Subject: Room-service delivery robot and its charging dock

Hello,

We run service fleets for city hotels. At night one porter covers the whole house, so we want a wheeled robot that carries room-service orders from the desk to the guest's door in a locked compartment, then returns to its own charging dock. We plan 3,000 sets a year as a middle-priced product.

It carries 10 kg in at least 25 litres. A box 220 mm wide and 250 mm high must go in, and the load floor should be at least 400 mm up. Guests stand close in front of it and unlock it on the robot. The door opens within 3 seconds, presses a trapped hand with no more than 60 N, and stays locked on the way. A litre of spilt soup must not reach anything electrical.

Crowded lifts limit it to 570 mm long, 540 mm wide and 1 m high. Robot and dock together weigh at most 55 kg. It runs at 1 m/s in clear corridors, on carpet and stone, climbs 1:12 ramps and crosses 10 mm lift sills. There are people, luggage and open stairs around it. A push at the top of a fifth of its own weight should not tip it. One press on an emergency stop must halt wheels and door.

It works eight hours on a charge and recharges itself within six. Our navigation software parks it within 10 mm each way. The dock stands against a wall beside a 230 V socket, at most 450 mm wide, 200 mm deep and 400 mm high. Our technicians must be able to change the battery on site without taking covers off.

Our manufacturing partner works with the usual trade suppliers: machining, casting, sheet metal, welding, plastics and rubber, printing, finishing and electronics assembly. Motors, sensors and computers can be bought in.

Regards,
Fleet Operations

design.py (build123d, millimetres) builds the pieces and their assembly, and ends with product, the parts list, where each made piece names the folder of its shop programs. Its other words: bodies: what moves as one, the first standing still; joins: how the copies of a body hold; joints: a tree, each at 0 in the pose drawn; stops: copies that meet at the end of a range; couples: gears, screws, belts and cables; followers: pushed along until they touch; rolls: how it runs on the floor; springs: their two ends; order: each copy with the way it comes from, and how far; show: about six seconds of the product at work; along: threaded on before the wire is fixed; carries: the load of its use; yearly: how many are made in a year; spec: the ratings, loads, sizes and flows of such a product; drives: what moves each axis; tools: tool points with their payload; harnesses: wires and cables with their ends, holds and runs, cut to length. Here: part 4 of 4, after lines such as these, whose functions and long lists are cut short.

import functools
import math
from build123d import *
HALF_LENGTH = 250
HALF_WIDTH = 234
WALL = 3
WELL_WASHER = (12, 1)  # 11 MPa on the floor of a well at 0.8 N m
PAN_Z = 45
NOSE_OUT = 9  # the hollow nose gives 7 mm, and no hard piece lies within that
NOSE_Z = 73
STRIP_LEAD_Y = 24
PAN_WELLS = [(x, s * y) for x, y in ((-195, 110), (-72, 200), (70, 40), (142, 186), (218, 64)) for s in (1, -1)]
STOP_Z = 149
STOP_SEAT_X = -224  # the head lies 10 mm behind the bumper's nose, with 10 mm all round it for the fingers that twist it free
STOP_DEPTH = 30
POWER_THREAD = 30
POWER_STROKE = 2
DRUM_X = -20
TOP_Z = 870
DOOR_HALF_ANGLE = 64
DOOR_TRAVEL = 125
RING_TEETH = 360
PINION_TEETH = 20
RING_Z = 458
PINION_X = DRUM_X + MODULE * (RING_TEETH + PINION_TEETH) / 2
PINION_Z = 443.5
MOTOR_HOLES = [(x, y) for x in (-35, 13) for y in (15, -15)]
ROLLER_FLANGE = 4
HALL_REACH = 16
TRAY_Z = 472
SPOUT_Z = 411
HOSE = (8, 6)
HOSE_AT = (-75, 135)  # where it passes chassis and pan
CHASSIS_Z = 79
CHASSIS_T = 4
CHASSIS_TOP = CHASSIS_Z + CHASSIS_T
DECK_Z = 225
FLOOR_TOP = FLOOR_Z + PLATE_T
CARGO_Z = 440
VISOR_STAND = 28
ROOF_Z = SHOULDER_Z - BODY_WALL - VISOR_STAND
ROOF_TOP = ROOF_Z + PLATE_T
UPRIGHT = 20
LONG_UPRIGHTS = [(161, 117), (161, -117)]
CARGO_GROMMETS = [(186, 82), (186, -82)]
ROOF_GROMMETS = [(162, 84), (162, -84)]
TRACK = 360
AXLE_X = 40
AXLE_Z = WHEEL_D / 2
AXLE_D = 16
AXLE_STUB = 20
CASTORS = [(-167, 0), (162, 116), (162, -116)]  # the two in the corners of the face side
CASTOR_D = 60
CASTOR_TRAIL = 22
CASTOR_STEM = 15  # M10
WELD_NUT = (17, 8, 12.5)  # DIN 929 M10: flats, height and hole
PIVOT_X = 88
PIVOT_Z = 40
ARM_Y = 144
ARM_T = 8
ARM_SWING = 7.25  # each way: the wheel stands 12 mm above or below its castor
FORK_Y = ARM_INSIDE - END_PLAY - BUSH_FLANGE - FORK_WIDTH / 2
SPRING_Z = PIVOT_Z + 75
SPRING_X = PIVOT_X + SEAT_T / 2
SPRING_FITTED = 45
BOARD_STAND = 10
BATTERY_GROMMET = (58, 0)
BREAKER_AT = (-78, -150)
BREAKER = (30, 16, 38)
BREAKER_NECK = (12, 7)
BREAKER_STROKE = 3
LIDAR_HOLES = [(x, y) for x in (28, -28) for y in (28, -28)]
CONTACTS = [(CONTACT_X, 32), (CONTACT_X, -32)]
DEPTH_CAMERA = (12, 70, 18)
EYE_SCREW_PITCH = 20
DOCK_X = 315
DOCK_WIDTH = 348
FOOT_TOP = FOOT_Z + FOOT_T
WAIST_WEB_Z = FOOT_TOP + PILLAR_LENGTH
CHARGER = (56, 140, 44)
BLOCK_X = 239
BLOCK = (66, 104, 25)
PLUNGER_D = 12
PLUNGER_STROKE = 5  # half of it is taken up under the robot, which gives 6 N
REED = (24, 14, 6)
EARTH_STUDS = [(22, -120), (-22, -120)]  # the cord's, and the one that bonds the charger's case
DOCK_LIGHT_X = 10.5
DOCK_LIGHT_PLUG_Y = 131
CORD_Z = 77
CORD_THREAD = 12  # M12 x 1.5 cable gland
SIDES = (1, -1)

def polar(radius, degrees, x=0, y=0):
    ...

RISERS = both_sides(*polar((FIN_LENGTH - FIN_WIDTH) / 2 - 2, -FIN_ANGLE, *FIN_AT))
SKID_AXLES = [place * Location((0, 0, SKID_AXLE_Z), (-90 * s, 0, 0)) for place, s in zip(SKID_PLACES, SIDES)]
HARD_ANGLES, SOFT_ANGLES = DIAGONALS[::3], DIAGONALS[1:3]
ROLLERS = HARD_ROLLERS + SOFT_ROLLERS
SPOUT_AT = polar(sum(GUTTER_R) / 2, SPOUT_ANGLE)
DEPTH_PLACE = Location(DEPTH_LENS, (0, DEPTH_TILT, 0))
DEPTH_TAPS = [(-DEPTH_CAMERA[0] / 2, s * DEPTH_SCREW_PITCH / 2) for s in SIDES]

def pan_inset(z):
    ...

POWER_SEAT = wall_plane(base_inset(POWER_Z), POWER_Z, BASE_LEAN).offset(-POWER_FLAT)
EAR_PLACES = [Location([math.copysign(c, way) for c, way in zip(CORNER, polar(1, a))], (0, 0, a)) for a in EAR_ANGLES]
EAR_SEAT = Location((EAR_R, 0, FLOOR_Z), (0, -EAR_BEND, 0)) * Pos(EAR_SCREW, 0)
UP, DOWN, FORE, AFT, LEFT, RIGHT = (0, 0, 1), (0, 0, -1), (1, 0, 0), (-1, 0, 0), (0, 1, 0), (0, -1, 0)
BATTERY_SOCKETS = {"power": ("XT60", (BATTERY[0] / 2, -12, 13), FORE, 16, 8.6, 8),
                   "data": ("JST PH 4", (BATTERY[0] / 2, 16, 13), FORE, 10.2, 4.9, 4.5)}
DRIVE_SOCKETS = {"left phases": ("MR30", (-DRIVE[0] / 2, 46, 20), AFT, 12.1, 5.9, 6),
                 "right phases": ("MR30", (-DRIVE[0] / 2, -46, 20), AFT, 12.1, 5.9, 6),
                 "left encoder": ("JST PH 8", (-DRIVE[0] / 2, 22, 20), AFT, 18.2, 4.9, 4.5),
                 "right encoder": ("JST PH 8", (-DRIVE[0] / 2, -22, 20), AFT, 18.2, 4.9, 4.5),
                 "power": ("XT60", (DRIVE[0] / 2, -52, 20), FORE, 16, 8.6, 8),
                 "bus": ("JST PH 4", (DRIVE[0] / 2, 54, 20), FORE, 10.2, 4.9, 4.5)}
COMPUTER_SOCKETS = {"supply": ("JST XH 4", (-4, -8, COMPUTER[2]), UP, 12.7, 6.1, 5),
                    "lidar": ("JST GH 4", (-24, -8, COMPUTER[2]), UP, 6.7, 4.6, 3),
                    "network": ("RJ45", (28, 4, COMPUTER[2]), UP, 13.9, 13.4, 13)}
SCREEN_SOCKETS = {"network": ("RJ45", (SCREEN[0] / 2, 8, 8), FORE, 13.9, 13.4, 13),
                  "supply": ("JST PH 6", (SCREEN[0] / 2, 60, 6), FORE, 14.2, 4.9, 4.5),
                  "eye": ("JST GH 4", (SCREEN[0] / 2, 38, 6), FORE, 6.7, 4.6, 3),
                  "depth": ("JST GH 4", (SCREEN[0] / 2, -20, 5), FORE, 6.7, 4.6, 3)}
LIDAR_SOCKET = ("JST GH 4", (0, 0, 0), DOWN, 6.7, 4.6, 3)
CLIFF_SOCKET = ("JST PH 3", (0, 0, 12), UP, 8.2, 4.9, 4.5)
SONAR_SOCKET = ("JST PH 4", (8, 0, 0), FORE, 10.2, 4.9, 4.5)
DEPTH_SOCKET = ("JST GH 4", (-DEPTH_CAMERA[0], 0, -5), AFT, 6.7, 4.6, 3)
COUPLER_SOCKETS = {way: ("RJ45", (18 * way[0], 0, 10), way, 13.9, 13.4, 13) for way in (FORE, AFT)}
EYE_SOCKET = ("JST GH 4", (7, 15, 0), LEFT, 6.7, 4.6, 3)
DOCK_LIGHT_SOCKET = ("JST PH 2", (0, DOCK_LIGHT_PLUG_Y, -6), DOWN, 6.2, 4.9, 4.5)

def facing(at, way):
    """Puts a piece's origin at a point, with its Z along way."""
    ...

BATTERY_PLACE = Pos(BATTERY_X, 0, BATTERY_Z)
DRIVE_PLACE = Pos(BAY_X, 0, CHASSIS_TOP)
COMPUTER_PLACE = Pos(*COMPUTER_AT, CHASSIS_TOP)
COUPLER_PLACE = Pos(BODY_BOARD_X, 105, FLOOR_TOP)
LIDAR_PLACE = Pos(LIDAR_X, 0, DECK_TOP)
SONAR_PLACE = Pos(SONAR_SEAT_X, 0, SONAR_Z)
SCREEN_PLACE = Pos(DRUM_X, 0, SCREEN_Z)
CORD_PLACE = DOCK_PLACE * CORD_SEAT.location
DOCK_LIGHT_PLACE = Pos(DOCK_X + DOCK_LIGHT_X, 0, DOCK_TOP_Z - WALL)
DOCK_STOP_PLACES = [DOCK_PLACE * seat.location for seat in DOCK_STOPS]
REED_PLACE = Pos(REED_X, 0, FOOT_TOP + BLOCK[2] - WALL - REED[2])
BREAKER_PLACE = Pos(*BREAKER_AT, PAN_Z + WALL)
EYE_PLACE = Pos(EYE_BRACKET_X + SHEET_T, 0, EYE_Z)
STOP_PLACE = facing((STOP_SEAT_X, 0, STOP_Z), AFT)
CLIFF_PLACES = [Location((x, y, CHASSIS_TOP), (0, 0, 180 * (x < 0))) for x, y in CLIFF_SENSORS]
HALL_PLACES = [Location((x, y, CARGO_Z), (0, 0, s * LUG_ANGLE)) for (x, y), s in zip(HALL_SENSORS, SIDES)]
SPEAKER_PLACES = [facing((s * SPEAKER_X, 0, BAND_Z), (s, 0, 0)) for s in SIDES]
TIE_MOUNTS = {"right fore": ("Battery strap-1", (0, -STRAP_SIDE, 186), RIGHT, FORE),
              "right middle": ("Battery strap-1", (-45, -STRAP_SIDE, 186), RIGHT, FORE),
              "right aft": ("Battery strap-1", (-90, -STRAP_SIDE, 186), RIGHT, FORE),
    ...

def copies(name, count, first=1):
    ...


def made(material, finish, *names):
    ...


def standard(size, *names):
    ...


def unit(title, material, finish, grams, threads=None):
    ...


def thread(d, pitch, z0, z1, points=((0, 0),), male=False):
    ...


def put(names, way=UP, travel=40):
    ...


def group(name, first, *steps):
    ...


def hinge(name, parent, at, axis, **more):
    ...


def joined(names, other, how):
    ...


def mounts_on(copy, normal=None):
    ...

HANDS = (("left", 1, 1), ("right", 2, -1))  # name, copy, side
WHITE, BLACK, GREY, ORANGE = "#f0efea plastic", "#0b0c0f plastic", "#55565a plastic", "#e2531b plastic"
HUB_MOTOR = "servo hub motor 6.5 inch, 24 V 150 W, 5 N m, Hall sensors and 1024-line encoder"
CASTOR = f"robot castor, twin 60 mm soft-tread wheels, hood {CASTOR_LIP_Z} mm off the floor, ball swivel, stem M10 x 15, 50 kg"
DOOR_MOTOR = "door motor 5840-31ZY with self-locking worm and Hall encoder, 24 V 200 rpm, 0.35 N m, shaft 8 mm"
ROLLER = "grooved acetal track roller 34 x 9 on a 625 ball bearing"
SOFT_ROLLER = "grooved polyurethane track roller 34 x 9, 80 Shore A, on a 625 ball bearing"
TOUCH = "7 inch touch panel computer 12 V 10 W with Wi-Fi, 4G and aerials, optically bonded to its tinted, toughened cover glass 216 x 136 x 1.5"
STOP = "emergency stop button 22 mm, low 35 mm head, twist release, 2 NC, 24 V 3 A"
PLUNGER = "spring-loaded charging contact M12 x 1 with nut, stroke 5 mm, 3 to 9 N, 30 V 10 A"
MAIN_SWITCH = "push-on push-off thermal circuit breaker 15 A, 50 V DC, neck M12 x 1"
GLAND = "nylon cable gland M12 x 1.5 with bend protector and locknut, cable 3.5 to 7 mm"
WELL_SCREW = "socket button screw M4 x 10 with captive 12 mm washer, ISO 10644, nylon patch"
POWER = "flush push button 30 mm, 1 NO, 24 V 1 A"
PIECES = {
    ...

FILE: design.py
    **made("galvanised steel DX51D", "zinc steel", "Battery tray", "Battery strap", "Board shelf", "Speaker bracket", "Eye bracket", "Depth bracket"),
    **made("aluminium 5052-H32", "black anodised aluminium", "Top plate"),
    **made("aluminium 6061-T6", "aluminium", "Pillar", "Slot post", "Roller spacer"),
    **made("aluminium 6063-T6", "aluminium", "Short upright", "Long upright"),
    **made("free-cutting steel 11SMnPb30", "zinc steel", "Spring post", "Pivot pin"),
    **made("spring steel", "blackened steel", "Spring"),
    **made("brass C360", "nickel", "Charge contact"),
    **made("FR4", "green", "Base board", "Body board", "Light board", "Dock board"),
    **made("mild steel S235", "#f0efea paint", "Dock foot"),
    **made("steel DC01", "#f0efea paint", "Dock target"),
    **made("ABS V0", WHITE, "Dock skirt", "Dock hood"),
    **made("ABS V0", ORANGE, "Dock waist"),
    **made("ABS V0", GREY, "Contact block"),
    "Hub stator": unit(HUB_MOTOR, "steel", "steel", 1500, thread(AXLE_D, 1.5, -AXLE_STUB, -6, male=True)),
    "Hub wheel": unit(HUB_MOTOR, "aluminium", "black rubber", 1500),
    "Castor mount": unit(CASTOR, "zinc steel", "zinc steel", 57, thread(10, 1.5, 0, CASTOR_STEM, male=True)),
    "Castor hood": unit(CASTOR, "pa6", GREY, 41),
    "Castor wheels": unit(CASTOR, "pa6", GREY, 56),
    "Door motor": unit(DOOR_MOTOR, "zinc alloy", "zinc alloy", 350, thread(4, 0.7, 0, -6, MOTOR_HOLES)),
    "Door motor shaft": unit(DOOR_MOTOR, "steel", "steel", 18),
    "Roller race": unit(ROLLER, "steel", "steel", 2),
    "Roller tyre": unit(ROLLER, "acetal", "white plastic", 11),
    "Soft roller race": unit(SOFT_ROLLER, "steel", "steel", 2),
    "Soft roller tyre": unit(SOFT_ROLLER, "TPU", "black rubber", 10),
    "Tray spacer": unit("aluminium round spacer M5 x 20, plain, outside 10", "aluminium", "plain aluminium", 3),
    "Jamb brush": unit("self-adhesive polypropylene pile seal 5 x 16, 290 long", "felt", "black felt", 4),
    "Battery": unit("LiFePO4 battery pack 25.6 V 20 Ah, 25 A, with BMS protection, thermistor and CAN", "ABS", "#27364d plastic", 6000),
    "Servo drive": unit("two-channel hub servo drive 24 V 2 x 15 A, CANopen, quick-stop input, bridges locked out under 18 V", "aluminium", "black anodised aluminium", 450),
    "Computer": unit("fanless navigation computer 12 V 12 W with inertial unit, CAN and Ethernet", "aluminium", "black anodised aluminium", 380),
    "Network coupler": unit("RJ45 through coupler on an adhesive pad", "ABS", "light grey plastic", 10),
    "Lidar": unit("360 degree lidar 5 V 2 W, 25 m", "PC", BLACK, 190, thread(3, 0.5, 0, 7, LIDAR_HOLES)),
    "Cliff sensor": unit("infrared cliff sensor 5 V 20 mA, beam slanted 40 degrees", "ABS", "black plastic", 5),
    "Bumper strip": unit("hollow miniature safety edge 9 x 10, 1.6 m, trips at 1 mm, 6 mm overtravel, 8k2 end resistor, with leads, 24 V 20 mA", "rubber", "black rubber", 80),
    "Skid roller": unit("acetal roller 28 x 5, bore 4.2", "acetal", "black plastic", 4),
    "Main switch": unit(MAIN_SWITCH, "pa6", "black plastic", 24, thread(BREAKER_NECK[0], 1, -BREAKER_NECK[1], -0.5, male=True)),
    "Main button": unit(MAIN_SWITCH, "pa6", "black plastic", 0.5),
    "Main nut": unit(MAIN_SWITCH, "pa6", "black plastic", 0.5, thread(BREAKER_NECK[0], 1, 0, 3)),
    **{name: unit(WELL_SCREW, "steel", "zinc steel", 2, thread(4, 0.7, 0, WELL_WASHER[1] - 10, male=True)) for name in ("Pan screw", "Shell screw")},
    "Sonar": unit("ultrasonic range sensor 5 V 15 mA, two 16 mm transducers", "ABS", "#26272b plastic", 12),
    "Stop switch": unit(STOP, "pa6", "light grey plastic", 22, thread(22, 1, -13, -0.5, male=True)),
    "Stop button": unit(STOP, "pa6", "#d0261a plastic", 9),
    "Stop nut": unit(STOP, "pa6", "grey plastic", 3, thread(22, 1, 0, 5)),
    "Power switch": unit(POWER, "PC", WHITE, 17, thread(POWER_THREAD, 1, -12, -0.5, male=True)),
    "Power button": unit(POWER, "PC", WHITE, 3),
    "Power nut": unit(POWER, "pa6", "grey plastic", 3, thread(POWER_THREAD, 1, 0, 4)),
    "Speaker": unit("voice loudspeaker 40 mm square with leads, 8 ohm, 3 W", "zinc steel", "blackened steel", 44),
    "Hall sensor": unit("flange-mount Hall switch 5 V 5 mA, with leads", "pa6", "black plastic", 4),
    "Door buffer": unit("rubber buffer 15 x 8, stud M4 x 8", "rubber", "black rubber", 4, thread(4, 0.7, 0, -8, male=True)),
    "Screen": unit(TOUCH, "aluminium", "black plastic", 420),
    "Cover glass": unit(TOUCH, "glass", "#1a222e glass", 110),
    "Depth camera": unit("stereo depth camera module 70 x 18 x 12, field 87 x 58 degrees, 5 V 2 W, USB", "aluminium", "black plastic", 30,
                         [{"male": False, "d": 3, "pitch": 0.5, "from": [x, s * DEPTH_CAMERA[1] / 2, z], "to": [x, s * (DEPTH_CAMERA[1] / 2 - 6), z]}
                          for x, z in DEPTH_TAPS for s in SIDES]),
    "Eye camera": unit("USB camera module 30 x 30, 5 V 1 W", "ABS", "black plastic", 20,
                       [{"male": False, "d": 3, "pitch": 0.5, "from": [0, s * EYE_SCREW_PITCH / 2, 0], "to": [6, s * EYE_SCREW_PITCH / 2, 0]} for s in SIDES]),
    "Charger": unit("constant-current, constant-voltage charger 29.2 V 5 A in an aluminium case, class I, with covered terminals L, N and PE, fused",
                    "aluminium", "black anodised aluminium", 520),  # the steel foot spreads its heat
    "Reed sensor": unit("reed sensor 24 x 14 x 6 on an adhesive pad, 1 NO, 100 V 0.5 A, with leads", "pa6", "black plastic", 4),
    "Dock light": unit("self-adhesive green LED light bar 276 x 6, 12 V 20 mA", "PC", "#3fe07a plastic", 7),
    "Dock buffer": unit("self-adhesive rubber buffer 20 x 15", "rubber", "black rubber", 4),
    "Plunger pin": unit(PLUNGER, "brass", "nickel", 5),
    "Dock plunger": unit(PLUNGER, "brass", "nickel", 7, thread(PLUNGER_D, 1, -8, -0.5, male=True)),
    "Plunger nut": unit(PLUNGER, "brass", "nickel", 2, thread(PLUNGER_D, 1, 0, 3)),
    "Cord grip": unit(GLAND, "pa6", "black plastic", 6, thread(CORD_THREAD, 1.5, -9, -0.5, male=True)),
    "Gland nut": unit(GLAND, "pa6", "black plastic", 1, thread(CORD_THREAD, 1.5, 0, 5)),
    "Grommet": unit("rubber grommet 20 x 25 x 2.5", "rubber", "black rubber", 2),
    "Chassis grommet": unit("rubber grommet 20 x 25 x 4", "rubber", "black rubber", 2),
    "Hose grommet": unit("rubber grommet 8 x 13 x 4", "rubber", "black rubber", 1),
    "Tie mount": unit("self-adhesive cable tie mount 19 x 19", "pa6", "white plastic", 1),
    "Pivot bush": unit("dry-running polymer collar bush 16/18 x 6", "acetal", "grey plastic", 0.7),
    "Castor nut": unit("hexagon weld nut DIN 929 M10", "steel", "zinc steel", 10, thread(10, 1.5, -1, WELD_NUT[1])),
    "Earth washer": unit("toothed lock washer 4.3 x 8, 0.8 as pressed", "steel", "zinc steel", 0.2),
    **{name: unit("mudguard washer 6.4 x 25 x 2", "steel", "zinc steel", 7) for name in ("Cap washer", "Pin washer")},
    **standard("ISO7380 M3x6", "Base board screw", "Body board screw", "Cliff screw", "Speaker screw", "Eye screw", "Camera screw",
               "Top plate screw", "Dock board screw"),
    **standard("ISO7380 M3x8", "Lidar screw", "Hall screw", "Light screw", "Gutter screw"),
    **standard("ISO7380 M4x6", "Shelf screw", "Earth screw"),
    **standard("ISO7380 M4x8", "Strap screw", "Computer screw", "Bracket screw", "Motor screw", "Drive screw", "Charger screw"),
    **standard("ISO7380 M5x8", "Battery screw"),
    **standard("ISO7380 M5x20", "Fork screw"),
    **standard("ISO7380 M5x35", "Roller screw"),
    **standard("ISO4026 M3x5", "Pinion screw"),
    **standard("ISO7380 M6x16", "Chassis screw", "Cap screw", "Post screw", "Deck screw", "Floor screw", "Body bolt", "Upright screw", "Cargo deck screw",
               "Top screw", "Dock foot screw", "Target screw", "Pin screw", "Spring post screw"),
    "Visor screw": {"bought": "ISO7380 M4x12", "finish": "blackened steel"},
    **standard("ISO10642 M4x8", "Dock hood screw"),
    **standard("TAPPING 2.2x6.5", "Sonar screw"),
    **standard("TAPPING 2.9x9.5", "Door screw", "Sill screw"),
    **standard("TAPPING 4.2x13", "Hood screw", "Head screw", "Lug screw"),
    **standard("TAPPING 4.2x16", "Block screw"),
    **standard("TAPPING 4.8x32", "Tray screw"),
    **standard("ISO4035 M16x1.5", "Axle nut"),
    **standard("ISO7040 M5", "Fork nut", "Roller nut"),
    **standard("ISO7089 M4", "Motor washer"),
    **standard("ISO7089 M5", "Roller washer"),
    **standard("ISO4032 M5", "Contact nut", "Terminal nut"),
    **standard("CLINCH M3", "Speaker nut", "Hall nut", "Light nut", "Top plate nut", "Gutter nut"),
    **standard("CLINCH M4", "Deck nut", "Floor nut", "Cargo nut", "Target nut"),
    **standard(f"STANDOFF M3x{BOARD_STAND}", "Shelf standoff", "Floor standoff", "Dock standoff"),
    **standard(f"STANDOFF M4x{VISOR_STAND}", "Visor standoff"),
    **standard("DIN6799 12", "Pin clip"),
    **standard("MAGNET 6x3", "Magnet"),
    **standard("MAGNET 15x5", "Docking magnet"),
    **standard("ISO2338 4x14", "Skid pin"),
    **standard("FOOT 12x4", "Dock pad"),
}

ARM_PIECES = ("Swing arm", "Castor seat", "Spring seat", "Pivot pin", "Pin washer", "Pin screw", "Pin clip", "Hub stator", "Axle nut")
ROLLER_PAIRS = [[f"{kind} race-{k}", f"{kind} tyre-{k}"] for kind in ("Roller", "Soft roller") for k in (1, 2)]

BODIES = {
    "frame": ["Chassis-1"],
    **{f"{hand} arm": [*[f"{name}-{k}" for name in ARM_PIECES], f"Castor mount-{k + 1}"] for hand, k, _ in HANDS},
    **{f"{hand} wheel": [f"Hub wheel-{k}"] for hand, k, _ in HANDS},
    **{f"castor {k}": [f"Castor hood-{k}"] for k in (1, 2, 3)},
    **{f"castor wheel {k}": [f"Castor wheels-{k}"] for k in (1, 2, 3)},
    "door": ["Door ring-1", "Door-1", "Door lip-1", "Magnet-1", *copies("Door screw", 4), "Sill cover-1", *copies("Sill screw", 3)],
    "door pinion": ["Door pinion-1", "Pinion screw-1", "Door motor shaft-1"],
    **{f"roller {k}": [tyre] for k, (_, tyre) in enumerate(ROLLER_PAIRS, 1)},
    "stop button": ["Stop button-1"],
    "power button": ["Power button-1"],
    "main button": ["Main button-1"],
    **{f"{hand} skid roller": [f"Skid roller-{k}"] for hand, k, _ in HANDS},
    **{f"{hand} plunger": [f"Plunger pin-{k}"] for hand, k, _ in HANDS},
    "dock": ["Dock foot-1", *copies("Dock pad", 4), *copies("Pillar", 2, 5), *copies("Dock foot screw", 2), "Charger-1", *copies("Charger screw", 4),
             "Contact block-1", *copies("Dock plunger", 2), *copies("Plunger nut", 2), *copies("Block screw", 2), "Dock skirt-1", "Cord grip-1",
             *copies("Earth washer", 2), *copies("Earth screw", 2), "Dock waist-1", "Dock target-1", *copies("Target nut", 2), *copies("Target screw", 2),
             "Dock light-1", "Dock hood-1", *copies("Dock hood screw", 2), "Gland nut-1", "Reed sensor-1", *copies("Dock buffer", 2),
             *copies("Dock standoff", 4), "Dock board-1", *copies("Dock board screw", 4), *mounts_on("Dock foot-1"), *mounts_on("Dock target-1")],
}

TRIP = 600
JOINTS = [
    *[hinge(f"{hand} arm", "frame", [PIVOT_X, s * FORK_Y, PIVOT_Z], LEFT, range=[-ARM_SWING, ARM_SWING]) for hand, _, s in HANDS],
    *[hinge(f"{hand} wheel", f"{hand} arm", [AXLE_X, s * TRACK / 2, AXLE_Z], LEFT) for hand, _, s in HANDS],
    *[hinge(f"castor {k}", parent, [*CASTORS[k - 1], CHASSIS_Z], UP) for k, parent in enumerate(("frame", "left arm", "right arm"), 1)],
    *[hinge(f"castor wheel {k}", f"castor {k}", [x - CASTOR_TRAIL, y, CASTOR_D / 2], LEFT) for k, (x, y) in enumerate(CASTORS, 1)],
    hinge("door", "frame", [DRUM_X, 0, RING_Z], UP, range=[0, DOOR_TRAVEL]),
    hinge("door pinion", "frame", [PINION_X, 0, PINION_Z], UP),
    *[hinge(f"roller {k}", "frame", [x, y, RING_Z], UP) for k, (x, y) in enumerate(ROLLERS, 1)],
    {"name": "stop button", "type": "slide", "on": "frame", "moves": "stop button", "at": [STOP_SEAT_X, 0, STOP_Z], "axis": FORE, "range": [0, 5]},
    {"name": "power button", "type": "slide", "on": "frame", "moves": "power button", "at": list(POWER_SEAT.origin), "axis": list(-POWER_SEAT.z_dir),
     "range": [0, POWER_STROKE]},
    {"name": "main button", "type": "slide", "on": "frame", "moves": "main button", "at": [*BREAKER_AT, PAN_Z], "axis": UP, "range": [0, BREAKER_STROKE]},
    *[hinge(f"{hand} skid roller", "frame", list(SKID_AXLES[k - 1].position), list(Plane(SKID_AXLES[k - 1]).z_dir)) for hand, k, _ in HANDS],
    {"name": "dock", "type": "slide", "on": "frame", "moves": "dock", "at": [DOCK_X, 0, 0], "axis": FORE, "range": [0, TRIP], "loose": True},
    *[{"name": f"{hand} plunger", "type": "slide", "on": "dock", "moves": f"{hand} plunger", "at": [*CONTACTS[k - 1], FOOT_TOP + BLOCK[2]], "axis": UP,
       "range": [-PLUNGER_STROKE / 2, PLUNGER_STROKE / 2]} for hand, k, _ in HANDS],
]

JOINS = [
    *[[f"{name}-{k}", f"Swing arm-{k}", "weld"] for name in ("Castor seat", "Spring seat") for k in (1, 2)],  # MIG fillets, in a jig
    ["Castor nut-1", "Chassis-1", "weld"],
    *[[f"Pivot bush-{k + n}", f"Pivot fork-{k}", "press"] for k in (1, 2) for n in (0, 2)],
    *[[f"Droop stop-{k}", f"Spring post-{k}", "press"] for k in (1, 2)],
    ["Bumper ring-1", "Base pan-1", "glue"],
    *joined(["Bumper strip-1", "Docking magnet-1"], "Base pan-1", "glue"),
    *joined(copies("Skid pin", 2), "Base pan-1", "press"),
    ["Reed sensor-1", "Contact block-1", "glue"],
    ["Battery pad-1", "Battery strap-1", "glue"],  # pads, lip, brushes, glass, light, coupler and tie mounts hold by adhesive tape
    ["Sensor panel-1", "Base shell-1", "glue"],
    *joined(["Door surround-1", "Face panel-1", *copies("Shell lug", 4)], "Body shell-1", "glue"),
    ["Eye ring-1", "Face panel-1", "glue"],
    ["Cover glass-1", "Head cap-1", "glue"],
    ["Screen-1", "Cover glass-1", "glue"],  # the optical bond, as bought
    ["Magnet-1", "Door ring-1", "glue"],
    ["Door lip-1", "Door-1", "glue"],
    ["Network coupler-1", "Body floor-1", "glue"],
    ["Cargo mat-1", "Cargo tray-1", "rests"],
    ["Cargo hood-1", "Cargo tray-1", "glue"],  # a bead of food-grade silicone
    *joined(copies("Jamb brush", 2), "Cargo hood-1", "glue"),
    ["Dock light-1", "Dock target-1", "glue"],
    # Self-clinching nuts and standoffs hold by the sheet that flows into their groove, not by interference
    *joined(copies("Shelf standoff", 6), "Board shelf-1", "press"),
    *joined(copies("Deck nut", 9), "Base deck-1", "press"),
    *joined(copies("Floor nut", 4) + copies("Floor standoff", 4), "Body floor-1", "press"),
    *joined(copies("Speaker nut", 4), "Speaker bracket-1", "press"),
    *joined(copies("Speaker nut", 4, 5), "Speaker bracket-2", "press"),
    *joined(copies("Cargo nut", 2) + copies("Gutter nut", 3) + copies("Hall nut", 2), "Cargo deck-1", "press"),
    *joined(copies("Light nut", 3) + copies("Visor standoff", 2) + copies("Top plate nut", 4), "Top plate-1", "press"),
    *joined(copies("Dock standoff", 4), "Dock foot-1", "press"),
    *[[f"Tie mount-{k}", mount[0], "glue"] for k, mount in enumerate(TIE_MOUNTS.values(), 1)],
    *joined(copies("Dock pad", 4), "Dock foot-1", "glue"),
    *joined(copies("Dock buffer", 2), "Dock skirt-1", "glue"),
    *joined(copies("Target nut", 2), "Dock target-1", "press"),
]


def fork_steps(hand, k, side):
    return [group(f"{hand} fork", f"Pivot fork-{k}", put(f"Pivot bush-{k}", (0, side, 0)), put(f"Pivot bush-{k + 2}", (0, -side, 0))),
            put(f"@{hand} fork", DOWN)]


def wheel_steps(hand, k, side):
    """The wheel unit slides in from the side, with its castor seat tipped up over the chassis."""
    out, inward = (0, side, 0), (0, -side, 0)
    return [
        group(f"{hand} wheel unit", f"Swing arm-{k}", put([f"Castor seat-{k}", f"Spring seat-{k}"], inward),
              put(f"Pivot pin-{k}", inward), put(f"Pin washer-{k}", out), put(f"Pin screw-{k}", out),
              put([f"Hub stator-{k}", f"Hub wheel-{k}"], out), put(f"Axle nut-{k}", inward)),
        {"put": [f"@{hand} wheel unit"], "turn": {"at": [PIVOT_X, 0, PIVOT_Z], "axis": LEFT, "angle": -ARM_SWING}, "path": [[0, 180 * side, 0]]},
        put(f"Pin clip-{k}", AFT, 20),
        group(f"{hand} spring pack", f"Spring post-{k}", put(f"Spring cap-{k}", FORE), put(f"Cap washer-{k}", FORE), put(f"Cap screw-{k}", FORE),
              put(f"Spring-{k}", AFT, 90)),
        put(f"Droop stop-{k}"),
        put(f"@{hand} spring pack", FORE, 120),
        put(f"Spring post screw-{k}", AFT),
    ]


def speaker_group(k, out, back):
    return group(f"speaker {k}", f"Speaker bracket-{k}", put(copies("Speaker nut", 4, 4 * k - 3), back), put(f"Speaker-{k}", out),
                 put(copies("Speaker screw", 4, 4 * k - 3), out))


def roller_group(k):
    return group(f"roller stud {k}", f"Roller spacer-{k}", put(ROLLER_PAIRS[k - 1]), put(f"Roller screw-{k}"))


def along_z(place, way=1):
    return tuple(Plane(place).z_dir * way)


ORDER = [
    {"put": ["Chassis-1"]},
    put("Castor nut-1"),
    *[step for hand in HANDS for step in fork_steps(*hand)],
    put([*copies("Spring bracket", 2), "Servo drive-1"]),
    put(copies("Fork screw", 6) + copies("Drive screw", 4)),
    put(copies("Fork nut", 6), DOWN, 60),
    group("shelf", "Board shelf-1", put(copies("Shelf standoff", 6), DOWN, 15)),
    put("@shelf", UP, 60),
    put(copies("Shelf screw", 4)),
    *[step for hand in HANDS for step in wheel_steps(*hand)],
    *[put(mounts_on("Board shelf-1", way), way) for way in (LEFT, RIGHT)],
    put([*copies("Pillar", 4), "Chassis grommet-1", "Hose grommet-1"]),
    put(copies("Chassis screw", 4), DOWN, 20),
    group("bumper", "Bumper ring-1", {"put": ["Bumper strip-1"], "in_place": "threaded"}),  # an open length, fed round the ring's hollow
    group("pan", "Base pan-1", put("@bumper", DOWN, 70), put(copies("Charge contact", 2), DOWN), put([*copies("Contact nut", 2), "Docking magnet-1"]),
          put(["Main switch-1", "Main button-1"]), put("Main nut-1", DOWN),
          put(copies("Skid roller", 2)), *[put(f"Skid pin-{k}", along_z(axle), 20) for k, axle in enumerate(SKID_AXLES, 1)]),
    put("@pan", DOWN, 100),
    put(copies("Pan screw", len(PAN_WELLS)), DOWN),
    *[put([f"Castor mount-{k}", f"Castor hood-{k}", f"Castor wheels-{k}"], DOWN, 60) for k in (1, 2, 3)],
    put(["Computer-1", *copies("Cliff sensor", 4), *mounts_on("Chassis-1")]),
    put(copies("Computer screw", 4) + copies("Cliff screw", 8)),
    group("strap", "Battery strap-1", put("Battery pad-1", DOWN, 140), *[put(mounts_on("Battery strap-1", way), way) for way in (LEFT, RIGHT)]),
    put("@strap", UP, 150),
    put(copies("Strap screw", 4)),
    put("Base board-1"),
    put(copies("Base board screw", 6)),
    put(copies("Terminal nut", 2)),
    group("deck", "Base deck-1", put(copies("Deck nut", 9), DOWN), put([*copies("Slot post", 4), "Lidar-1", *copies("Grommet", 2)]),
          put(copies("Post screw", 4) + copies("Lidar screw", 4), DOWN)),
    put("@deck"),
    put(copies("Deck screw", 4)),
    group("base shell", "Base shell-1", put(mounts_on("Base shell-1"), DOWN), put("Sensor panel-1", FORE), put("Sonar-1", FORE), put(copies("Sonar screw", 2), FORE),
          put(["Stop switch-1", "Stop button-1"], AFT, 60), put("Stop nut-1", FORE),
          put(["Power switch-1", "Power button-1"], tuple(POWER_SEAT.z_dir)), put("Power nut-1", tuple(-POWER_SEAT.z_dir))),
    put("@base shell", UP, 220),
    put(copies("Shell screw", 9)),
    put("Body pan-1"),
    speaker_group(1, FORE, AFT),
    speaker_group(2, AFT, FORE),
    *[roller_group(k) for k in (1, 2, 3, 4)],
    group("door ring", "Door ring-1", put("Magnet-1", DOWN), put("Sill cover-1"), put(copies("Sill screw", 3))),
    {"group": "door motor", "steps": [{"put": ["Door motor-1", "Door motor shaft-1"]}, put("Door pinion-1"), put("Pinion screw-1", FORE)]},
    group("cargo deck", "Cargo deck-1", put(copies("Cargo nut", 2) + copies("Gutter nut", 3), DOWN), put(copies("Hall nut", 2)),
          put(copies("Hall sensor", 2) + mounts_on("Cargo deck-1"), DOWN), put(copies("Hall screw", 2), DOWN),
          put(copies("Short upright", 4), DOWN), put([*copies("Cargo deck screw", 4), *copies("Door buffer", 2), *copies("Grommet", 2, 5)]),
          put("Gutter-1"), put(copies("Gutter screw", 3)),
          put("@roller stud 1"), put("@roller stud 2"), put(copies("Roller washer", 2), DOWN), put(copies("Roller nut", 2), DOWN),
          {"put": ["@door ring"], "turn": {"at": [DRUM_X, 0, RING_Z], "axis": UP, "angle": 10}, "path": [[7, 0, 0], [0, 0, 40]]},
          *[{"put": [f"@roller stud {k}"], "path": [[*polar(-ROLLER_FLANGE - 1, angle), 0], [0, 0, 50]]} for k, angle in enumerate(SOFT_ANGLES, 3)],
          put(copies("Roller washer", 2, 3), DOWN), put(copies("Roller nut", 2, 3), DOWN),
          put("@door motor", DOWN), put(copies("Motor washer", 4)), put(copies("Motor screw", 4)),
          put(copies("Long upright", 2) + copies("Tray spacer", 4)), put("Cargo tray-1"), put(copies("Upright screw", 2) + copies("Tray screw", 4), DOWN)),
    group("body frame", "Body floor-1", put(copies("Floor nut", 4) + copies("Floor standoff", 4), DOWN),
          put([*copies("Grommet", 2, 3), *mounts_on("Body floor-1"), "Network coupler-1", "Body board-1"]), put("@speaker 1"), put("@speaker 2"),
          put(copies("Bracket screw", 4) + copies("Body board screw", 4)), put("@cargo deck"), put(copies("Floor screw", 4), DOWN)),
    put("@body frame"),
    put(copies("Body bolt", 4)),
    put("Cargo mat-1"),
    group("cargo hood", "Cargo hood-1", put("Jamb brush-1", LEFT), put("Jamb brush-2", RIGHT)),
    put("@cargo hood"),
    group("top plate", "Top plate-1", put(copies("Light nut", 3) + copies("Visor standoff", 2) + copies("Top plate nut", 2), DOWN),
          put([*copies("Top plate nut", 2, 3), *copies("Grommet", 2, 7), *mounts_on("Top plate-1")]),
          put("Eye bracket-1", DOWN), put(copies("Top plate screw", 2, 3), DOWN),
          put("Eye camera-1", FORE), put(copies("Eye screw", 2), AFT)),
    put("@top plate", UP, 80),
    put(copies("Top screw", 2) + copies("Hood screw", 4)),
    put("Light guide-1"),
    put("Light board-1"),
    put(copies("Light screw", 3)),
    group("head", "Head cap-1", put(["Screen-1", "Cover glass-1"])),
    put("@head", UP, 50),
    put(copies("Head screw", 4), DOWN, 60),
    group("door", "Door-1", put("Door lip-1", (*polar(1, 90 - DOOR_HALF_ANGLE), 0))),
    put("@door", AFT, 150),
    put(copies("Door screw", 4)),
    group("body shell", "Body shell-1", put("Door surround-1", FORE, 20), put("Face panel-1", AFT, 20), put("Eye ring-1", FORE),
          put(copies("Shell lug", 4), DOWN, 60)),
    put("@body shell", UP, 600),
    *[put(f"Lug screw-{k}", along_z(place * EAR_SEAT, -1)) for k, place in enumerate(EAR_PLACES, 1)],
    group("depth camera", "Depth bracket-1", put("Depth camera-1"), put(["Camera screw-1", "Camera screw-3"], LEFT), put(["Camera screw-2", "Camera screw-4"], RIGHT)),
    put("@depth camera"),
    put(copies("Top plate screw", 2)),
    put("Visor-1", FORE, 110),
    put(copies("Visor screw", 2)),
    put("Battery-1", DOWN, 200),
    put("Battery tray-1", DOWN, 60),
    put(copies("Battery screw", 6), DOWN),
    group("contact block", "Contact block-1", *[put([f"Dock plunger-{k}", f"Plunger pin-{k}"]) for k in (1, 2)],
          put([*copies("Plunger nut", 2), "Reed sensor-1"], DOWN)),
    group("dock skirt", "Dock skirt-1", put("Cord grip-1", along_z(CORD_PLACE)), put("Gland nut-1", along_z(CORD_PLACE, -1)),
          put(copies("Dock buffer", 2), along_z(DOCK_STOP_PLACES[0]))),
    group("dock target", "Dock target-1", put(copies("Target nut", 2), DOWN), put(mounts_on("Dock target-1"), FORE), put("Dock light-1")),
    group("dock", "Dock foot-1", put(copies("Dock pad", 4) + copies("Dock standoff", 4), DOWN), put([*copies("Pillar", 2, 5), "Charger-1", "Dock board-1", *mounts_on("Dock foot-1")]),
          put(copies("Charger screw", 4) + copies("Dock board screw", 4)),
          put("@contact block"), put(copies("Dock foot screw", 2) + copies("Block screw", 2), DOWN), put("@dock skirt", UP, 160),
          put(copies("Earth washer", 2), UP, 140), put(copies("Earth screw", 2), UP, 140),
          put("Dock waist-1"), put("@dock target"), put(copies("Target screw", 2)), put("Dock hood-1", UP, 200), put(copies("Dock hood screw", 2))),
    put("@dock", FORE, 100),
]


def plug(copy, place, port, **more):
    kind, at, out = port[:3]
    return {"on": copy, "by": kind, "at": list((place * Pos(at)).position), "out": along_z(place * facing(at, out)), "row": FORE if out[1] else LEFT,
            "keyed": "label", **more}


def leads(copy, kind, place, at, out, pitch):
    """Single ends at a point of a unit, in the unit's own coordinates."""
    end = Plane(place * facing(at, out))
    return {"on": copy, "by": kind, "at": list(end.origin), "out": list(end.z_dir), "row": list(end.x_dir), "pitch": pitch}


def sockets(board, *refs):
    return {ref: {"board": board, "ref": ref, "keyed": "label"} for ref in refs}


def ties(bundle, *names):
    numbers = {name: k for k, name in enumerate(TIE_MOUNTS, 1)}
    return {name: {"tie": f"Tie mount-{numbers[name]}", "at": list(Vector(at) + Vector(normal) * (5.2 + bundle / 2)), "along": along}
            for name in names for _, at, normal, along in [TIE_MOUNTS[name]]}


def upright_ties(k):
    x, y = LONG_UPRIGHTS[k - 1]
    return {name: {"tie": f"Long upright-{k}", "at": [x + 6, y - math.copysign(UPRIGHT / 2 + 3, y), z], "along": UP}
            for name, z in (("low", 505), ("middle", 635), ("high", 765))}


def breakout(at, along):
    return {"at": at, "along": along}


def wires(start, end, size, amps, *cores, shift=0):
    """Pin for pin from one end to the other, where they lie shift pins further on; a core is "net colour"."""
    return [[net, f"{start}.{pin}", f"{end}.{pin + shift}", f"{size} {colour}", amps if colour in ("red", "black", "orange") else 0.02]
            for pin, (net, colour) in enumerate((core.split() for core in cores), 1)]


def wheel_harness(hand, k, s):
    signals = ("+5V red", "GND black", "HALL_U yellow", "HALL_V green", "HALL_W blue", "ENC_A white", "ENC_B grey", "NTC brown")
    phases, relay = list(enumerate(zip((f"U_{k}", f"V_{k}", f"W_{k}"), ("yellow", "green", "blue")), 1)), f"J{14 + k}"
    bow = [AXLE_X, s * 103, CHASSIS_TOP + 22]  # the slack stands up, clear of the chassis's cut edges while the arm rocks
    return {"name": f"{hand} wheel", "after": "Computer screw-1",
            "ends": {"axle": leads(f"Hub stator-{k}", "lead", Pos(), (AXLE_X, s * (ARM_Y + ARM_T / 2 - AXLE_STUB), AXLE_Z), (0, -s, 0), 0.7),
                     "phases": plug("Servo drive-1", DRIVE_PLACE, DRIVE_SOCKETS[f"{hand} phases"]),
                     "encoder": plug("Servo drive-1", DRIVE_PLACE, DRIVE_SOCKETS[f"{hand} encoder"]),
                     "relay": {"board": "Base board-1", "ref": relay, "keyed": "label", "after": "Base board screw-1"}},
            "holds": ties(7, f"{hand} wheel"),
            "runs": [{"via": ["axle", 75, bow, f"{hand} wheel"], "cover": "braid"}, [f"{hand} wheel", 55, "phases"], [f"{hand} wheel", 80, "encoder"],
                     {"via": ["phases", 170 + 25 * k, [68, s * 58, 135], [105, s * 52, 182], "relay"], "cover": "braid"}],
            "wires": [*[[phase, f"axle.{pin + 4}", f"phases.{pin}", f"AWG18 silicone {colour}", 6] for pin, (phase, colour) in phases],
                      *[[phase, f"phases.{pin}", f"relay.{pin}", f"AWG20 silicone {colour}", 3] for pin, (phase, colour) in phases],
                      *[[core.split()[0], f"axle.{pin if pin < 5 else pin + 3}", f"encoder.{pin}", f"AWG28 silicone {core.split()[1]}", 0.05]
                        for pin, core in enumerate(signals, 1)]]}


def earth_ring(k):
    """On a toothed washer, which bites through the foot's paint."""
    x, y = EARTH_STUDS[k - 1]
    return {"on": f"Earth screw-{k}", "by": "ring M4", "at": [DOCK_X + x, y, FOOT_TOP + 0.8], "out": LEFT, "row": UP}


def cliff_wires(ref, end, net):
    return wires(ref, end, "AWG26", 0.03, "+5V red", f"{net} white", "GND black")


STOP_CORES = ("STOP_24V red", "COIL orange", "STOP white", "GND black")
SONAR_CORES = ("+5V red", "TRIG blue", "ECHO white", "GND black")
SHELL_PLUG = [-152, -48, 190]

# Supply rails
#   VBAT      battery, 25.6 V, behind the main switch under the pan, a 15 A breaker that isolates the pack for assembly, shipping and service;
#             charged at 5 A through the two contacts, a 7 A fuse and two diodes
#   DRIVE     VBAT behind relay K1, 12 A, precharged and read back: servo drive, and from it both hub motors with their encoders (wheel harnesses);
#             the coils of the brake relays K2 and K3
#   DOOR_24V  DRIVE behind a self-resetting 2 A fuse: door driver on the body board (main harness), and from it the door motor (door harness)
#   +24V      VBAT behind a self-resetting 3 A fuse: converters of both boards
#   STOP_24V  +24V behind a self-resetting 0.5 A fuse, which guards the thin wires of the stop loop
#   COIL      STOP_24V behind the stop button's first contact: relay K1, the drive's quick-stop input and the door's closing gate
#   +12V      base board, 1 A: navigation computer, which feeds the lidar; body board, 1 A: light board and touch computer, which feeds both cameras
#   +5V       base board, 0.2 A: sonar and cliff sensors; body board, 0.7 A: Hall switches, door encoder and the amplifier of the loudspeakers
#   DOCK_PLUS charger, 29.2 V 5 A: the dock board switches it to the plungers and the dock's light while the robot's magnet closes the reed sensor,
#             even with a flat battery
# The stop button makes the drive brake and bars the door from closing, both by wire; its second contact tells the motion controller.
# K1 drops about 1 s later, in which time the wheels stop and the door backs off, and cuts wheels and door. K2 and K3 hold until DRIVE has fallen
# under 16 V, 2 V below the drive's lock-out, and only then short the motors' phases: the robot creeps on a ramp, and can still be pushed slowly.
# The door reverses when its current rises or its encoder slows.
# The safety edge and the cliff sensors stop the wheels through the motion controller. The robot runs at 1 m/s only over floor
# that the depth camera has seen; elsewhere it keeps to 0.5 m/s, from which it stops in 90 mm, braking at 2.2 m/s2.
HARNESSES = [
    *[wheel_harness(*hand) for hand in HANDS],

    {"name": "battery lead", "after": "Base board screw-1",
     "ends": {"pack": plug("Battery-1", BATTERY_PLACE, BATTERY_SOCKETS["power"], after="Battery-1"), **sockets("Base board-1", "J1"),
              "switch": leads("Main switch-1", "spade 6.3", BREAKER_PLACE, (0, 0, BREAKER[2]), UP, 16)},
     "holds": {**ties(7, "main switch", "battery lead"), "fork": breakout([58, -76, 158], (1, 1, 0.5))},
     "runs": [["pack", 80, [BATTERY_GROMMET[0], -4, CHASSIS_Z], "battery lead", 95, "fork"],
              ["J1", 100, [84, -36, 190], "fork"], ["fork", 80, "main switch", 120, "switch"]],
     "wires": [["GND", "pack.1", "J1.1", "AWG14 silicone black", 15], ["BAT", "pack.2", "switch.1", "AWG14 silicone red", 15],
               ["VBAT", "switch.2", "J1.2", "AWG14 silicone red", 15]]},
    {"name": "battery bus", "after": "Base board screw-1",
     "ends": {"pack": plug("Battery-1", BATTERY_PLACE, BATTERY_SOCKETS["data"], after="Battery-1"), **sockets("Base board-1", "J13")},
     "holds": ties(3, "battery bus"),
     "runs": [{"via": ["pack", 90, [BATTERY_GROMMET[0], 5, CHASSIS_Z], "battery bus", 130, [75, 45, 165], "J13"], "cover": "twisted"}],
     "wires": wires("pack", "J13", "AWG26", 0.02, "CANH yellow", "CANL green", "GND black", "WAKE white")},
    {"name": "drive lead", "after": "Base board screw-1",
     "ends": {"drive": plug("Servo drive-1", DRIVE_PLACE, DRIVE_SOCKETS["power"]), **sockets("Base board-1", "J2")},
     "runs": [["J2", 155, [204, -52, 192], [224, -52, 150], "drive"]],
     "wires": wires("J2", "drive", "AWG14 silicone", 12, "GND black", "DRIVE red")},
    {"name": "drive bus", "after": "Base board screw-1",
     "ends": {"drive": plug("Servo drive-1", DRIVE_PLACE, DRIVE_SOCKETS["bus"]), **sockets("Base board-1", "J12")},
     "runs": [{"via": ["J12", 105, [200, 54, 162], [213, 54, 128], "drive"], "cover": "twisted"}],
     "wires": wires("J12", "drive", "AWG26", 0.02, "CANH yellow", "CANL green", "GND black", "COIL white")},
    {"name": "charge lead", "after": "Base board screw-1",
     "ends": {**sockets("Base board-1", "J3"),
              **{pole: {"on": f"Charge contact-{k}", "by": "ring M5", "at": [*CONTACTS[k - 1], PAN_Z + WALL + 4.7], "out": AFT, "row": UP}
                 for k, pole in ((1, "plus"), (2, "minus"))}},
     "holds": {"fork": breakout([208, -14, 140], UP)},
     "runs": [["J3", 70, [197, -15, 178], "fork"], ["fork", 100, [197, -32, 85], "minus"],
              {"via": ["fork", 122, [203, 10, 112], [197, 32, 85], "plus"], "cover": "sleeve"}],  # it passes aslant through its window in the chassis
     "wires": [["GND", "J3.1", "minus.1", "AWG18 silicone black", 5], ["CHARGE", "J3.2", "plus.1", "AWG18 silicone red", 5]]},
    *[{"name": f"{hand} corner cliff lead", "after": "Base board screw-1",
       "ends": {"cliff": plug(f"Cliff sensor-{k}", CLIFF_PLACES[k - 1], CLIFF_SOCKET), **sockets("Base board-1", ref)},
       "holds": ties(3, f"{hand} corner"),
       "runs": [[ref, 62, f"{hand} corner", 55, [194, s * 106, 118], "cliff"]],
       "wires": cliff_wires(ref, "cliff", f"CLIFF_F{k}")} for (hand, k, s), ref in zip(HANDS, ("J10", "J17"))],
    {"name": "bumper lead", "after": "Base board screw-1",
     "ends": {"strip": leads("Bumper strip-1", "lead", Pos(), (HALF_LENGTH - pan_inset(NOSE_Z) - 0.7, STRIP_LEAD_Y, NOSE_Z + 1), AFT, 1.5),
              **sockets("Base board-1", "J14")},
     "runs": [{"via": ["J14", 130, [205, 28, 155], [228, 26, 90], "strip"], "cover": "twisted"}],
     "wires": wires("J14", "strip", "AWG26", 0.02, "BUMP white", "GND black")},
    # The base shell is wired on the bench. Its two keyed plugs have loops that reach while it is held clear above the deck.
    {"name": "power button lead", "after": "Power nut-1",
     "ends": {"button": leads("Power switch-1", "spade 2.8", POWER_SEAT.location, (0, 0, -24), DOWN, 8),
              "J11": {"board": "Base board-1", "ref": "J11", "keyed": "label", "after": "@base shell"}},
     "holds": ties(3, "shell fore"),
     "runs": [["button", 100, [226, -20, 125], "shell fore", 180, [228, 45, 125], [215, 45, 190], "J11"]],
     "wires": wires("J11", "button", "AWG24", 0.02, "WAKE white", "GND black")},
    {"name": "shell", "after": "Power nut-1",
     "ends": {"stop": leads("Stop switch-1", "spade 2.8", STOP_PLACE, (0, 0, -STOP_DEPTH), DOWN, 5.5), "sonar": plug("Sonar-1", SONAR_PLACE, SONAR_SOCKET),
              "plug": {"by": "Micro-Fit 2x4", "at": SHELL_PLUG, "out": LEFT, "row": UP, "mates": "main.shell", "after": "@base shell"}},
     "holds": {**ties(5, "shell aft"), "fork": breakout([-205, -32, 122], (1, 0, 1))},
     "runs": [["stop", 68, "fork"], ["sonar", 120, [-190, -32, 175], "fork"],
              {"via": ["fork", 60, "shell aft", 210, [-195, 45, 130], [-160, 25, 185], "plug"], "cover": "braid"}],
     "wires": [*wires("stop", "plug", "AWG22", 0.1, *STOP_CORES), *wires("sonar", "plug", "AWG26", 0.02, *SONAR_CORES, shift=4)]},
    {"name": "computer", "after": "Base board screw-1",
     "ends": {**sockets("Base board-1", "J8", "J9"), "lidar": plug("Lidar-1", LIDAR_PLACE, LIDAR_SOCKET),
              "supply": plug("Computer-1", COMPUTER_PLACE, COMPUTER_SOCKETS["supply"]), "scan": plug("Computer-1", COMPUTER_PLACE, COMPUTER_SOCKETS["lidar"]),
              "cliff": plug("Cliff sensor-3", CLIFF_PLACES[2], CLIFF_SOCKET)},
     "holds": {**ties(6, "left fore", "left aft"), **ties(3, "left cliff"), "fork": breakout([62, 88, 184], FORE)},
     "runs": [["J8", 75, "fork"], ["J9", 90, "fork"], ["lidar", 130, [110, 35, 190], "fork"],
              {"via": ["fork", 65, "left fore", 95, "left aft"], "cover": "braid"},
              ["left aft", 92, "supply"], ["left aft", 108, "scan"], ["left aft", 135, [-138, 92, 140], "left cliff", 60, "cliff"]],
     "wires": [*wires("J8", "supply", "AWG22", 1.2, "+12V red", "GND black", "CANH yellow", "CANL green"), *cliff_wires("J9", "cliff", "CLIFF_L"),
               *wires("lidar", "scan", "AWG26", 0.4, "LIDAR_5V red", "GND black", "SCAN_TX blue", "SCAN_RX white")]},
    {"name": "main", "after": "Base board screw-1",
     "ends": {**sockets("Base board-1", "J4", "J5", "J6", "J7"), "body": {"board": "Body board-1", "ref": "J1", "after": "Body bolt-1"},
              "shell": {"by": "Micro-Fit 2x4", "at": SHELL_PLUG, "out": RIGHT, "row": UP, "mates": "shell.plug"},
              "cliff": plug("Cliff sensor-4", CLIFF_PLACES[3], CLIFF_SOCKET)},
     "holds": {**ties(8, "right fore", "right middle"), **ties(6, "right aft", "riser"), **ties(3, "right cliff"),
               "fork": breakout([62, -88, 184], FORE)},
     "runs": [["J4", 70, "fork"], ["J5", 90, "fork"], ["J6", 105, "fork"], ["J7", 120, "fork"],
              {"via": ["fork", 65, "right fore", 48, "right middle", 48, "right aft"], "cover": "braid"},
              ["right aft", 90, "shell"],
              ["right aft", 140, [-140, -92, 140], "right cliff", 60, "cliff"],
              {"via": ["right middle", 268, [*RISERS[1], DECK_Z - 8], [*RISERS[1], FLOOR_TOP + 8], "riser", 80, "body"], "cover": "braid"}],
     "wires": [*wires("J4", "shell", "AWG22", 0.1, *STOP_CORES), *wires("J6", "shell", "AWG26", 0.02, *SONAR_CORES, shift=4),
               *wires("J5", "body", "AWG22", 1.5, "+24V red", "DOOR_24V orange", "GND black", "COIL white", "CANH yellow", "CANL green"),
               *cliff_wires("J7", "cliff", "CLIFF_R")]},
    {"name": "face speaker lead", "after": "Body board screw-1",
     "ends": {**sockets("Body board-1", "J5"), "speaker": leads("Speaker-1", "lead", SPEAKER_PLACES[0], (0, 0, -18), DOWN, 2)},
     "holds": ties(3, "fore speaker"),
     "runs": [{"via": ["J5", 60, "fore speaker", 110, "speaker"], "cover": "twisted"}],
     "wires": wires("J5", "speaker", "AWG26", 0.4, "SPK_P red", "SPK_N black")},
    {"name": "door speaker lead", "after": "Body board screw-1",
     "ends": {**sockets("Body board-1", "J6"), "speaker": leads("Speaker-2", "lead", SPEAKER_PLACES[1], (0, 0, -18), DOWN, 2)},
     "holds": ties(3, "aft speaker"),
     "runs": [{"via": ["J6", 115, "aft speaker", 105, "speaker"], "cover": "twisted"}],
     "wires": wires("J6", "speaker", "AWG26", 0.4, "SPK_P red", "SPK_N black")},
    {"name": "door", "after": "Floor screw-1",
     "ends": {**sockets("Body board-1", "J2", "J3", "J4"), "motor": leads("Door motor-1", "lead", Pos(PINION_X, 0, CARGO_Z), (-100, 0, -16.5), AFT, 2),
              **{end: leads(f"Hall sensor-{k}", "lead", HALL_PLACES[k - 1], (-HALL_REACH - 8, 0, -2.5), AFT, 1.5) for k, end in ((1, "shut"), (2, "open"))}},
     "holds": {**ties(5, "door"), **ties(3, "door shut", "door open"), "fork": breakout([26, -33, 345], UP)},
     "runs": [["J2", 50, "fork"], ["J3", 50, "fork"], ["J4", 50, "fork"], {"via": ["fork", 115, "door"], "cover": "braid"}, ["fork", 115, "motor"],
              ["door", 125, "door shut", 70, "shut"], ["door", 125, "door open", 70, "open"]],
     "wires": [*wires("J2", "motor", "AWG24", 0.8, "DOOR_A red", "DOOR_B orange", "+5V blue", "GND brown", "ENC_A yellow", "ENC_B green"),
               *wires("J3", "shut", "AWG26", 0.02, "+5V red", "SHUT white", "GND black"), *wires("J4", "open", "AWG26", 0.02, "+5V red", "OPEN blue", "GND black")]},
    {"name": "head", "after": "Light screw-1",
     "ends": {**sockets("Body board-1", "J7", "J8"), "strip": {"board": "Light board-1", "ref": "J1"}, "camera": plug("Eye camera-1", EYE_PLACE, EYE_SOCKET),
              "supply": plug("Screen-1", SCREEN_PLACE, SCREEN_SOCKETS["supply"]), "eye": plug("Screen-1", SCREEN_PLACE, SCREEN_SOCKETS["eye"])},
     "holds": {**ties(5, "left grommet", "head"), **ties(3, "light"), **upright_ties(1), "fork": breakout([70, 45, 335], (1, 0.3, 1))},
     "runs": [["J7", 55, "fork"], ["J8", 45, "fork"],
              {"via": ["fork", 145, "left grommet", 120, [*CARGO_GROMMETS[0], CARGO_Z], "low", 131, "middle", 131, "high",
                       145, [*ROOF_GROMMETS[0], ROOF_TOP], "head"], "cover": "braid"},
              {"via": ["camera", 165, [*ROOF_GROMMETS[0], ROOF_Z - 8], [*ROOF_GROMMETS[0], ROOF_TOP + 4], "head"], "cover": "twisted"},
              ["head", 95, "supply"], ["head", 100, "eye"], ["head", 135, [60, 110, 842], "light", 115, "strip"]],
     "wires": [*wires("J7", "supply", "AWG24", 1, "+12V red", "GND black", "TX blue", "RX white", "AUDIO_P yellow", "AUDIO_N green"),
               *wires("J8", "strip", "AWG26", 0.1, "+12V red", "LIGHT_K black"),
               *wires("camera", "eye", "AWG28", 0.2, "USB_5V red", "USB_DM white", "USB_DP green", "GND black")]},
    {"name": "base network", "after": "Base board screw-1",
     "ends": {"base": plug("Computer-1", COMPUTER_PLACE, COMPUTER_SOCKETS["network"]),
              "coupler": plug("Network coupler-1", COUPLER_PLACE, COUPLER_SOCKETS[AFT], after="Body bolt-1")},
     "runs": [["base", 225, [*RISERS[0], DECK_Z], [*RISERS[0], FLOOR_TOP + 8], "coupler"]],
     "cables": [{"kind": "slim Cat6 patch cable", "d": 3.6, "from": "base", "to": "coupler", "amps": 0.1}]},
    {"name": "body network", "after": "Light screw-1",
     "ends": {"coupler": plug("Network coupler-1", COUPLER_PLACE, COUPLER_SOCKETS[FORE]), "screen": plug("Screen-1", SCREEN_PLACE, SCREEN_SOCKETS["network"])},
     "holds": {**ties(4, "network fore", "right grommet", "head network"), **upright_ties(2)},
     "runs": [["coupler", 145, "network fore", 195, "right grommet", 120, [*CARGO_GROMMETS[1], CARGO_Z], "low", 131, "middle", 131, "high",
               145, [*ROOF_GROMMETS[1], ROOF_TOP], "head network", 118, "screen"]],
     "cables": [{"kind": "slim Cat6 patch cable", "d": 3.6, "from": "coupler", "to": "screen", "amps": 0.1}]},
    {"name": "depth camera lead", "after": "Light screw-1",
     "ends": {"camera": plug("Depth camera-1", DEPTH_PLACE, DEPTH_SOCKET), "screen": plug("Screen-1", SCREEN_PLACE, SCREEN_SOCKETS["depth"])},
     "holds": ties(3, "depth"),
     "runs": [{"via": ["screen", 95, "depth", 140, [140, 28, 845], "camera"], "cover": "twisted"}],
     "wires": wires("camera", "screen", "AWG28", 0.4, "USB_5V red", "USB_DM white", "USB_DP green", "GND black")},
    {"name": "drain", "after": "Base board screw-1",  # leads what the gutter catches to the floor, past all boards
     "ends": {"spout": {"on": "Gutter-1", "by": "fitting", "at": [DRUM_X + SPOUT_AT[0], SPOUT_AT[1], SPOUT_Z], "out": DOWN, "after": "Body bolt-1"},
              "outlet": {"by": "open", "at": [*HOSE_AT, PAN_Z - 2], "out": UP}},
     "holds": {"chassis": {"by": "Hose grommet-1", "at": [*HOSE_AT, CHASSIS_Z + CHASSIS_T / 2], "along": UP}},
     "runs": [["spout", 350, [*RISERS[0], FLOOR_TOP + 8], [*RISERS[0], DECK_Z], "chassis", 38, "outlet"]],
     "cables": [{"kind": "PU hose 8x6", "d": HOSE[0], "from": "spout", "to": "outlet"}]},
    {"name": "dock light lead", "after": "Dock board screw-1",
     "ends": {**sockets("Dock board-1", "J4"), "light": plug("Dock light-1", DOCK_LIGHT_PLACE, DOCK_LIGHT_SOCKET, after="Target screw-1")},
     "holds": {"target": {**ties(3, "target")["target"], "after": "Target screw-1"}},
     "runs": [{"via": ["J4", 255, [DOCK_X + DOCK_LIGHT_X, DOCK_LIGHT_PLUG_Y, WAIST_WEB_Z], "target", 105, "light"], "cover": "twisted"}],
     "wires": wires("J4", "light", "AWG26", 0.02, "LIGHT red", "GND black")},
    {"name": "charger lead", "after": "Dock board screw-1",
     "ends": {"charger": leads("Charger-1", "lead", Pos(DOCK_X, 0, FOOT_TOP), (18, CHARGER[1] / 2, 34), LEFT, 3), **sockets("Dock board-1", "J1")},
     "runs": [["charger", 70, "J1"]],
     "wires": wires("charger", "J1", "AWG18 silicone", 5, "SUPPLY red", "GND black")},
    {"name": "dock contacts", "after": "Reed sensor-1",
     "ends": {**{ref: {"board": "Dock board-1", "ref": ref, "keyed": "label", "after": "Block screw-1"} for ref in ("J2", "J3")},
              "reed": leads("Reed sensor-1", "lead", REED_PLACE, (REED[0] / 2, 0, REED[2] / 2), FORE, 2),
              **{pole: leads(f"Dock plunger-{k}", "solder", Pos(*CONTACTS[k - 1], FOOT_TOP + BLOCK[2]), (0, -2 * s, -10.5), (0, -s, 0), 3)
                 for k, s, pole in ((1, 1, "plus"), (2, -1, "minus"))}},
     "holds": {"fork": breakout([BLOCK_X + 26, 2, FOOT_TOP + 8], (1, 0.3, 0)), "foot": {**ties(4, "foot")["foot"], "after": "Block screw-1"}},
     "runs": [["fork", 60, "plus"], ["fork", 65, "minus"], ["fork", 22, "reed"], ["fork", 108, [DOCK_X - 33, 25, FOOT_TOP + 4], "foot"],
              ["foot", 65, "J2"], ["foot", 75, "J3"]],
     "wires": [["DOCK_PLUS", "J2.1", "plus.1", "AWG18 silicone red", 5], ["GND", "J2.2", "minus.1", "AWG18 silicone black", 5],
               *wires("J3", "reed", "AWG26", 0.02, "ROBOT white", "GND black")]},
    {"name": "mains cord", "after": "Earth screw-1",
     "ends": {"charger": leads("Charger-1", "ferrule", Pos(DOCK_X, 0, FOOT_TOP), (10, -45, CHARGER[2]), UP, 7.5),
              "earth": earth_ring(1),
              "jacket": {"by": "strip", "body": "dock", "at": [DOCK_X + 5, -138, CORD_Z], "along": (0.4, 1, 0)},
              "wall": {"by": "open", "body": "dock", "at": [DOCK_X + 70, -DOCK_WIDTH / 2 - 60, CORD_Z - 20], "out": AFT}},
     "holds": {"grip": {"by": "Cord grip-1", "at": [DOCK_X, -DOCK_WIDTH / 2 - 10, CORD_Z], "along": LEFT}},
     "runs": [["wall", 105, "grip", 47, "jacket"], ["jacket", 115, [DOCK_X + 18, -100, 84], "charger"], ["jacket", 135, [DOCK_X + 24, -92, 50], "earth"]],
     "cables": [{"kind": "3x0.75 mains cable", "d": 6.4, "from": "wall", "to": "jacket",
                 "cores": [["L", "1", "1", "brown", 0.8], ["N", "2", "2", "blue", 0.8], ["PE", "3", "3", "green-yellow"]]}],
     "wires": [["L", "jacket.1", "charger.1", "0.75 mm2 brown", 0.8], ["N", "jacket.2", "charger.2", "0.75 mm2 blue", 0.8],
               ["PE", "jacket.3", "earth.1", "0.75 mm2 green-yellow"]]},
    {"name": "earth bond", "after": "Earth screw-2",
     "ends": {"earth": earth_ring(2), "charger": leads("Charger-1", "ferrule", Pos(DOCK_X, 0, FOOT_TOP), (-2, -45, CHARGER[2]), UP, 7.5)},
     "runs": [["earth", 125, [DOCK_X - 22, -85, 45], [DOCK_X - 12, -62, 78], "charger"]],
     "wires": [["PE", "earth.1", "charger.1", "0.75 mm2 green-yellow"]]},
]

DOOR_RATIO = RING_TEETH / PINION_TEETH

product = {
    "name": "Hotel delivery robot with charging dock",
    "yearly": 3000,
    "pieces": PIECES,
    "bodies": BODIES,
    "joins": JOINS,
    "joints": JOINTS,
    "stops": [
        *[{"joint": f"{hand} arm", "at": ARM_SWING, "between": [f"Spring seat-{k}", f"Spring cap-{k}"]} for hand, k, _ in HANDS],
        *[{"joint": f"{hand} arm", "at": -ARM_SWING, "between": [f"Spring seat-{k}", f"Droop stop-{k}"]} for hand, k, _ in HANDS],
        {"joint": "door", "at": 0, "between": ["Door ring-1", "Door buffer-1"]},
        {"joint": "door", "at": DOOR_TRAVEL, "between": ["Door ring-1", "Door buffer-2"]},
    ],
    "couples": [
        {"follows": "door pinion", "drive": "door", "ratio": -DOOR_RATIO, "between": ["Door pinion-1", "Door ring-1"]},
    ],
    "followers": [{"joint": f"{hand} plunger", "between": [f"Plunger pin-{k}", f"Charge contact-{k}"], "toward": 1} for hand, k, _ in HANDS],
    "springs": [{"copy": f"Spring-{k}", "from": [f"{hand} arm", [SPRING_X, s * FORK_Y, SPRING_Z]], "to": ["frame", [SPRING_X + SPRING_FITTED, s * FORK_Y, SPRING_Z]]}
                for hand, k, s in HANDS],
    "drives": [
        *[{"joint": f"{hand} wheel", "by": [f"Hub stator-{k}", f"Hub wheel-{k}"], "rated": 5, "peak": 15, "speed": 700} for hand, k, _ in HANDS],  # 1 m/s
        {"joint": "door", "by": ["Door motor-1", "Door motor shaft-1"], "rated": 5.5, "peak": 7, "speed": 53, "brake": True},
    ],
    "rolls": {"along": FORE, "wheels": [*[[f"{hand} wheel", f"Hub wheel-{k}"] for hand, k, _ in HANDS],
                                        *[[f"castor wheel {k}", f"Castor wheels-{k}"] for k in (1, 2, 3)]]},
    "tools": [{"on": "Cargo tray-1", "at": [DRUM_X, 0, TRAY_Z + WALL], "payload_kg": 10}],
    "carries": [{"on": ["Cargo tray-1"], "newtons": 100}],
    "harnesses": HARNESSES,
    "order": ORDER,
    "show": [
        {"move": {"roll": -TRIP, "dock": TRIP}, "seconds": 1.5},
        {"light": True, "seconds": 0.3},
        {"move": {"door": DOOR_TRAVEL}, "seconds": 2.4},
        {"move": {"door": 0}, "seconds": 2.4},
        {"move": {"roll": 0, "dock": 0}, "seconds": 1.5},
    ],
    "spec": {"size": [None, 2 * (HALF_WIDTH + NOSE_OUT), TOP_Z], "grams": 47500, "volts": 25.6, "watts": 55, "run_hours": 8},
}
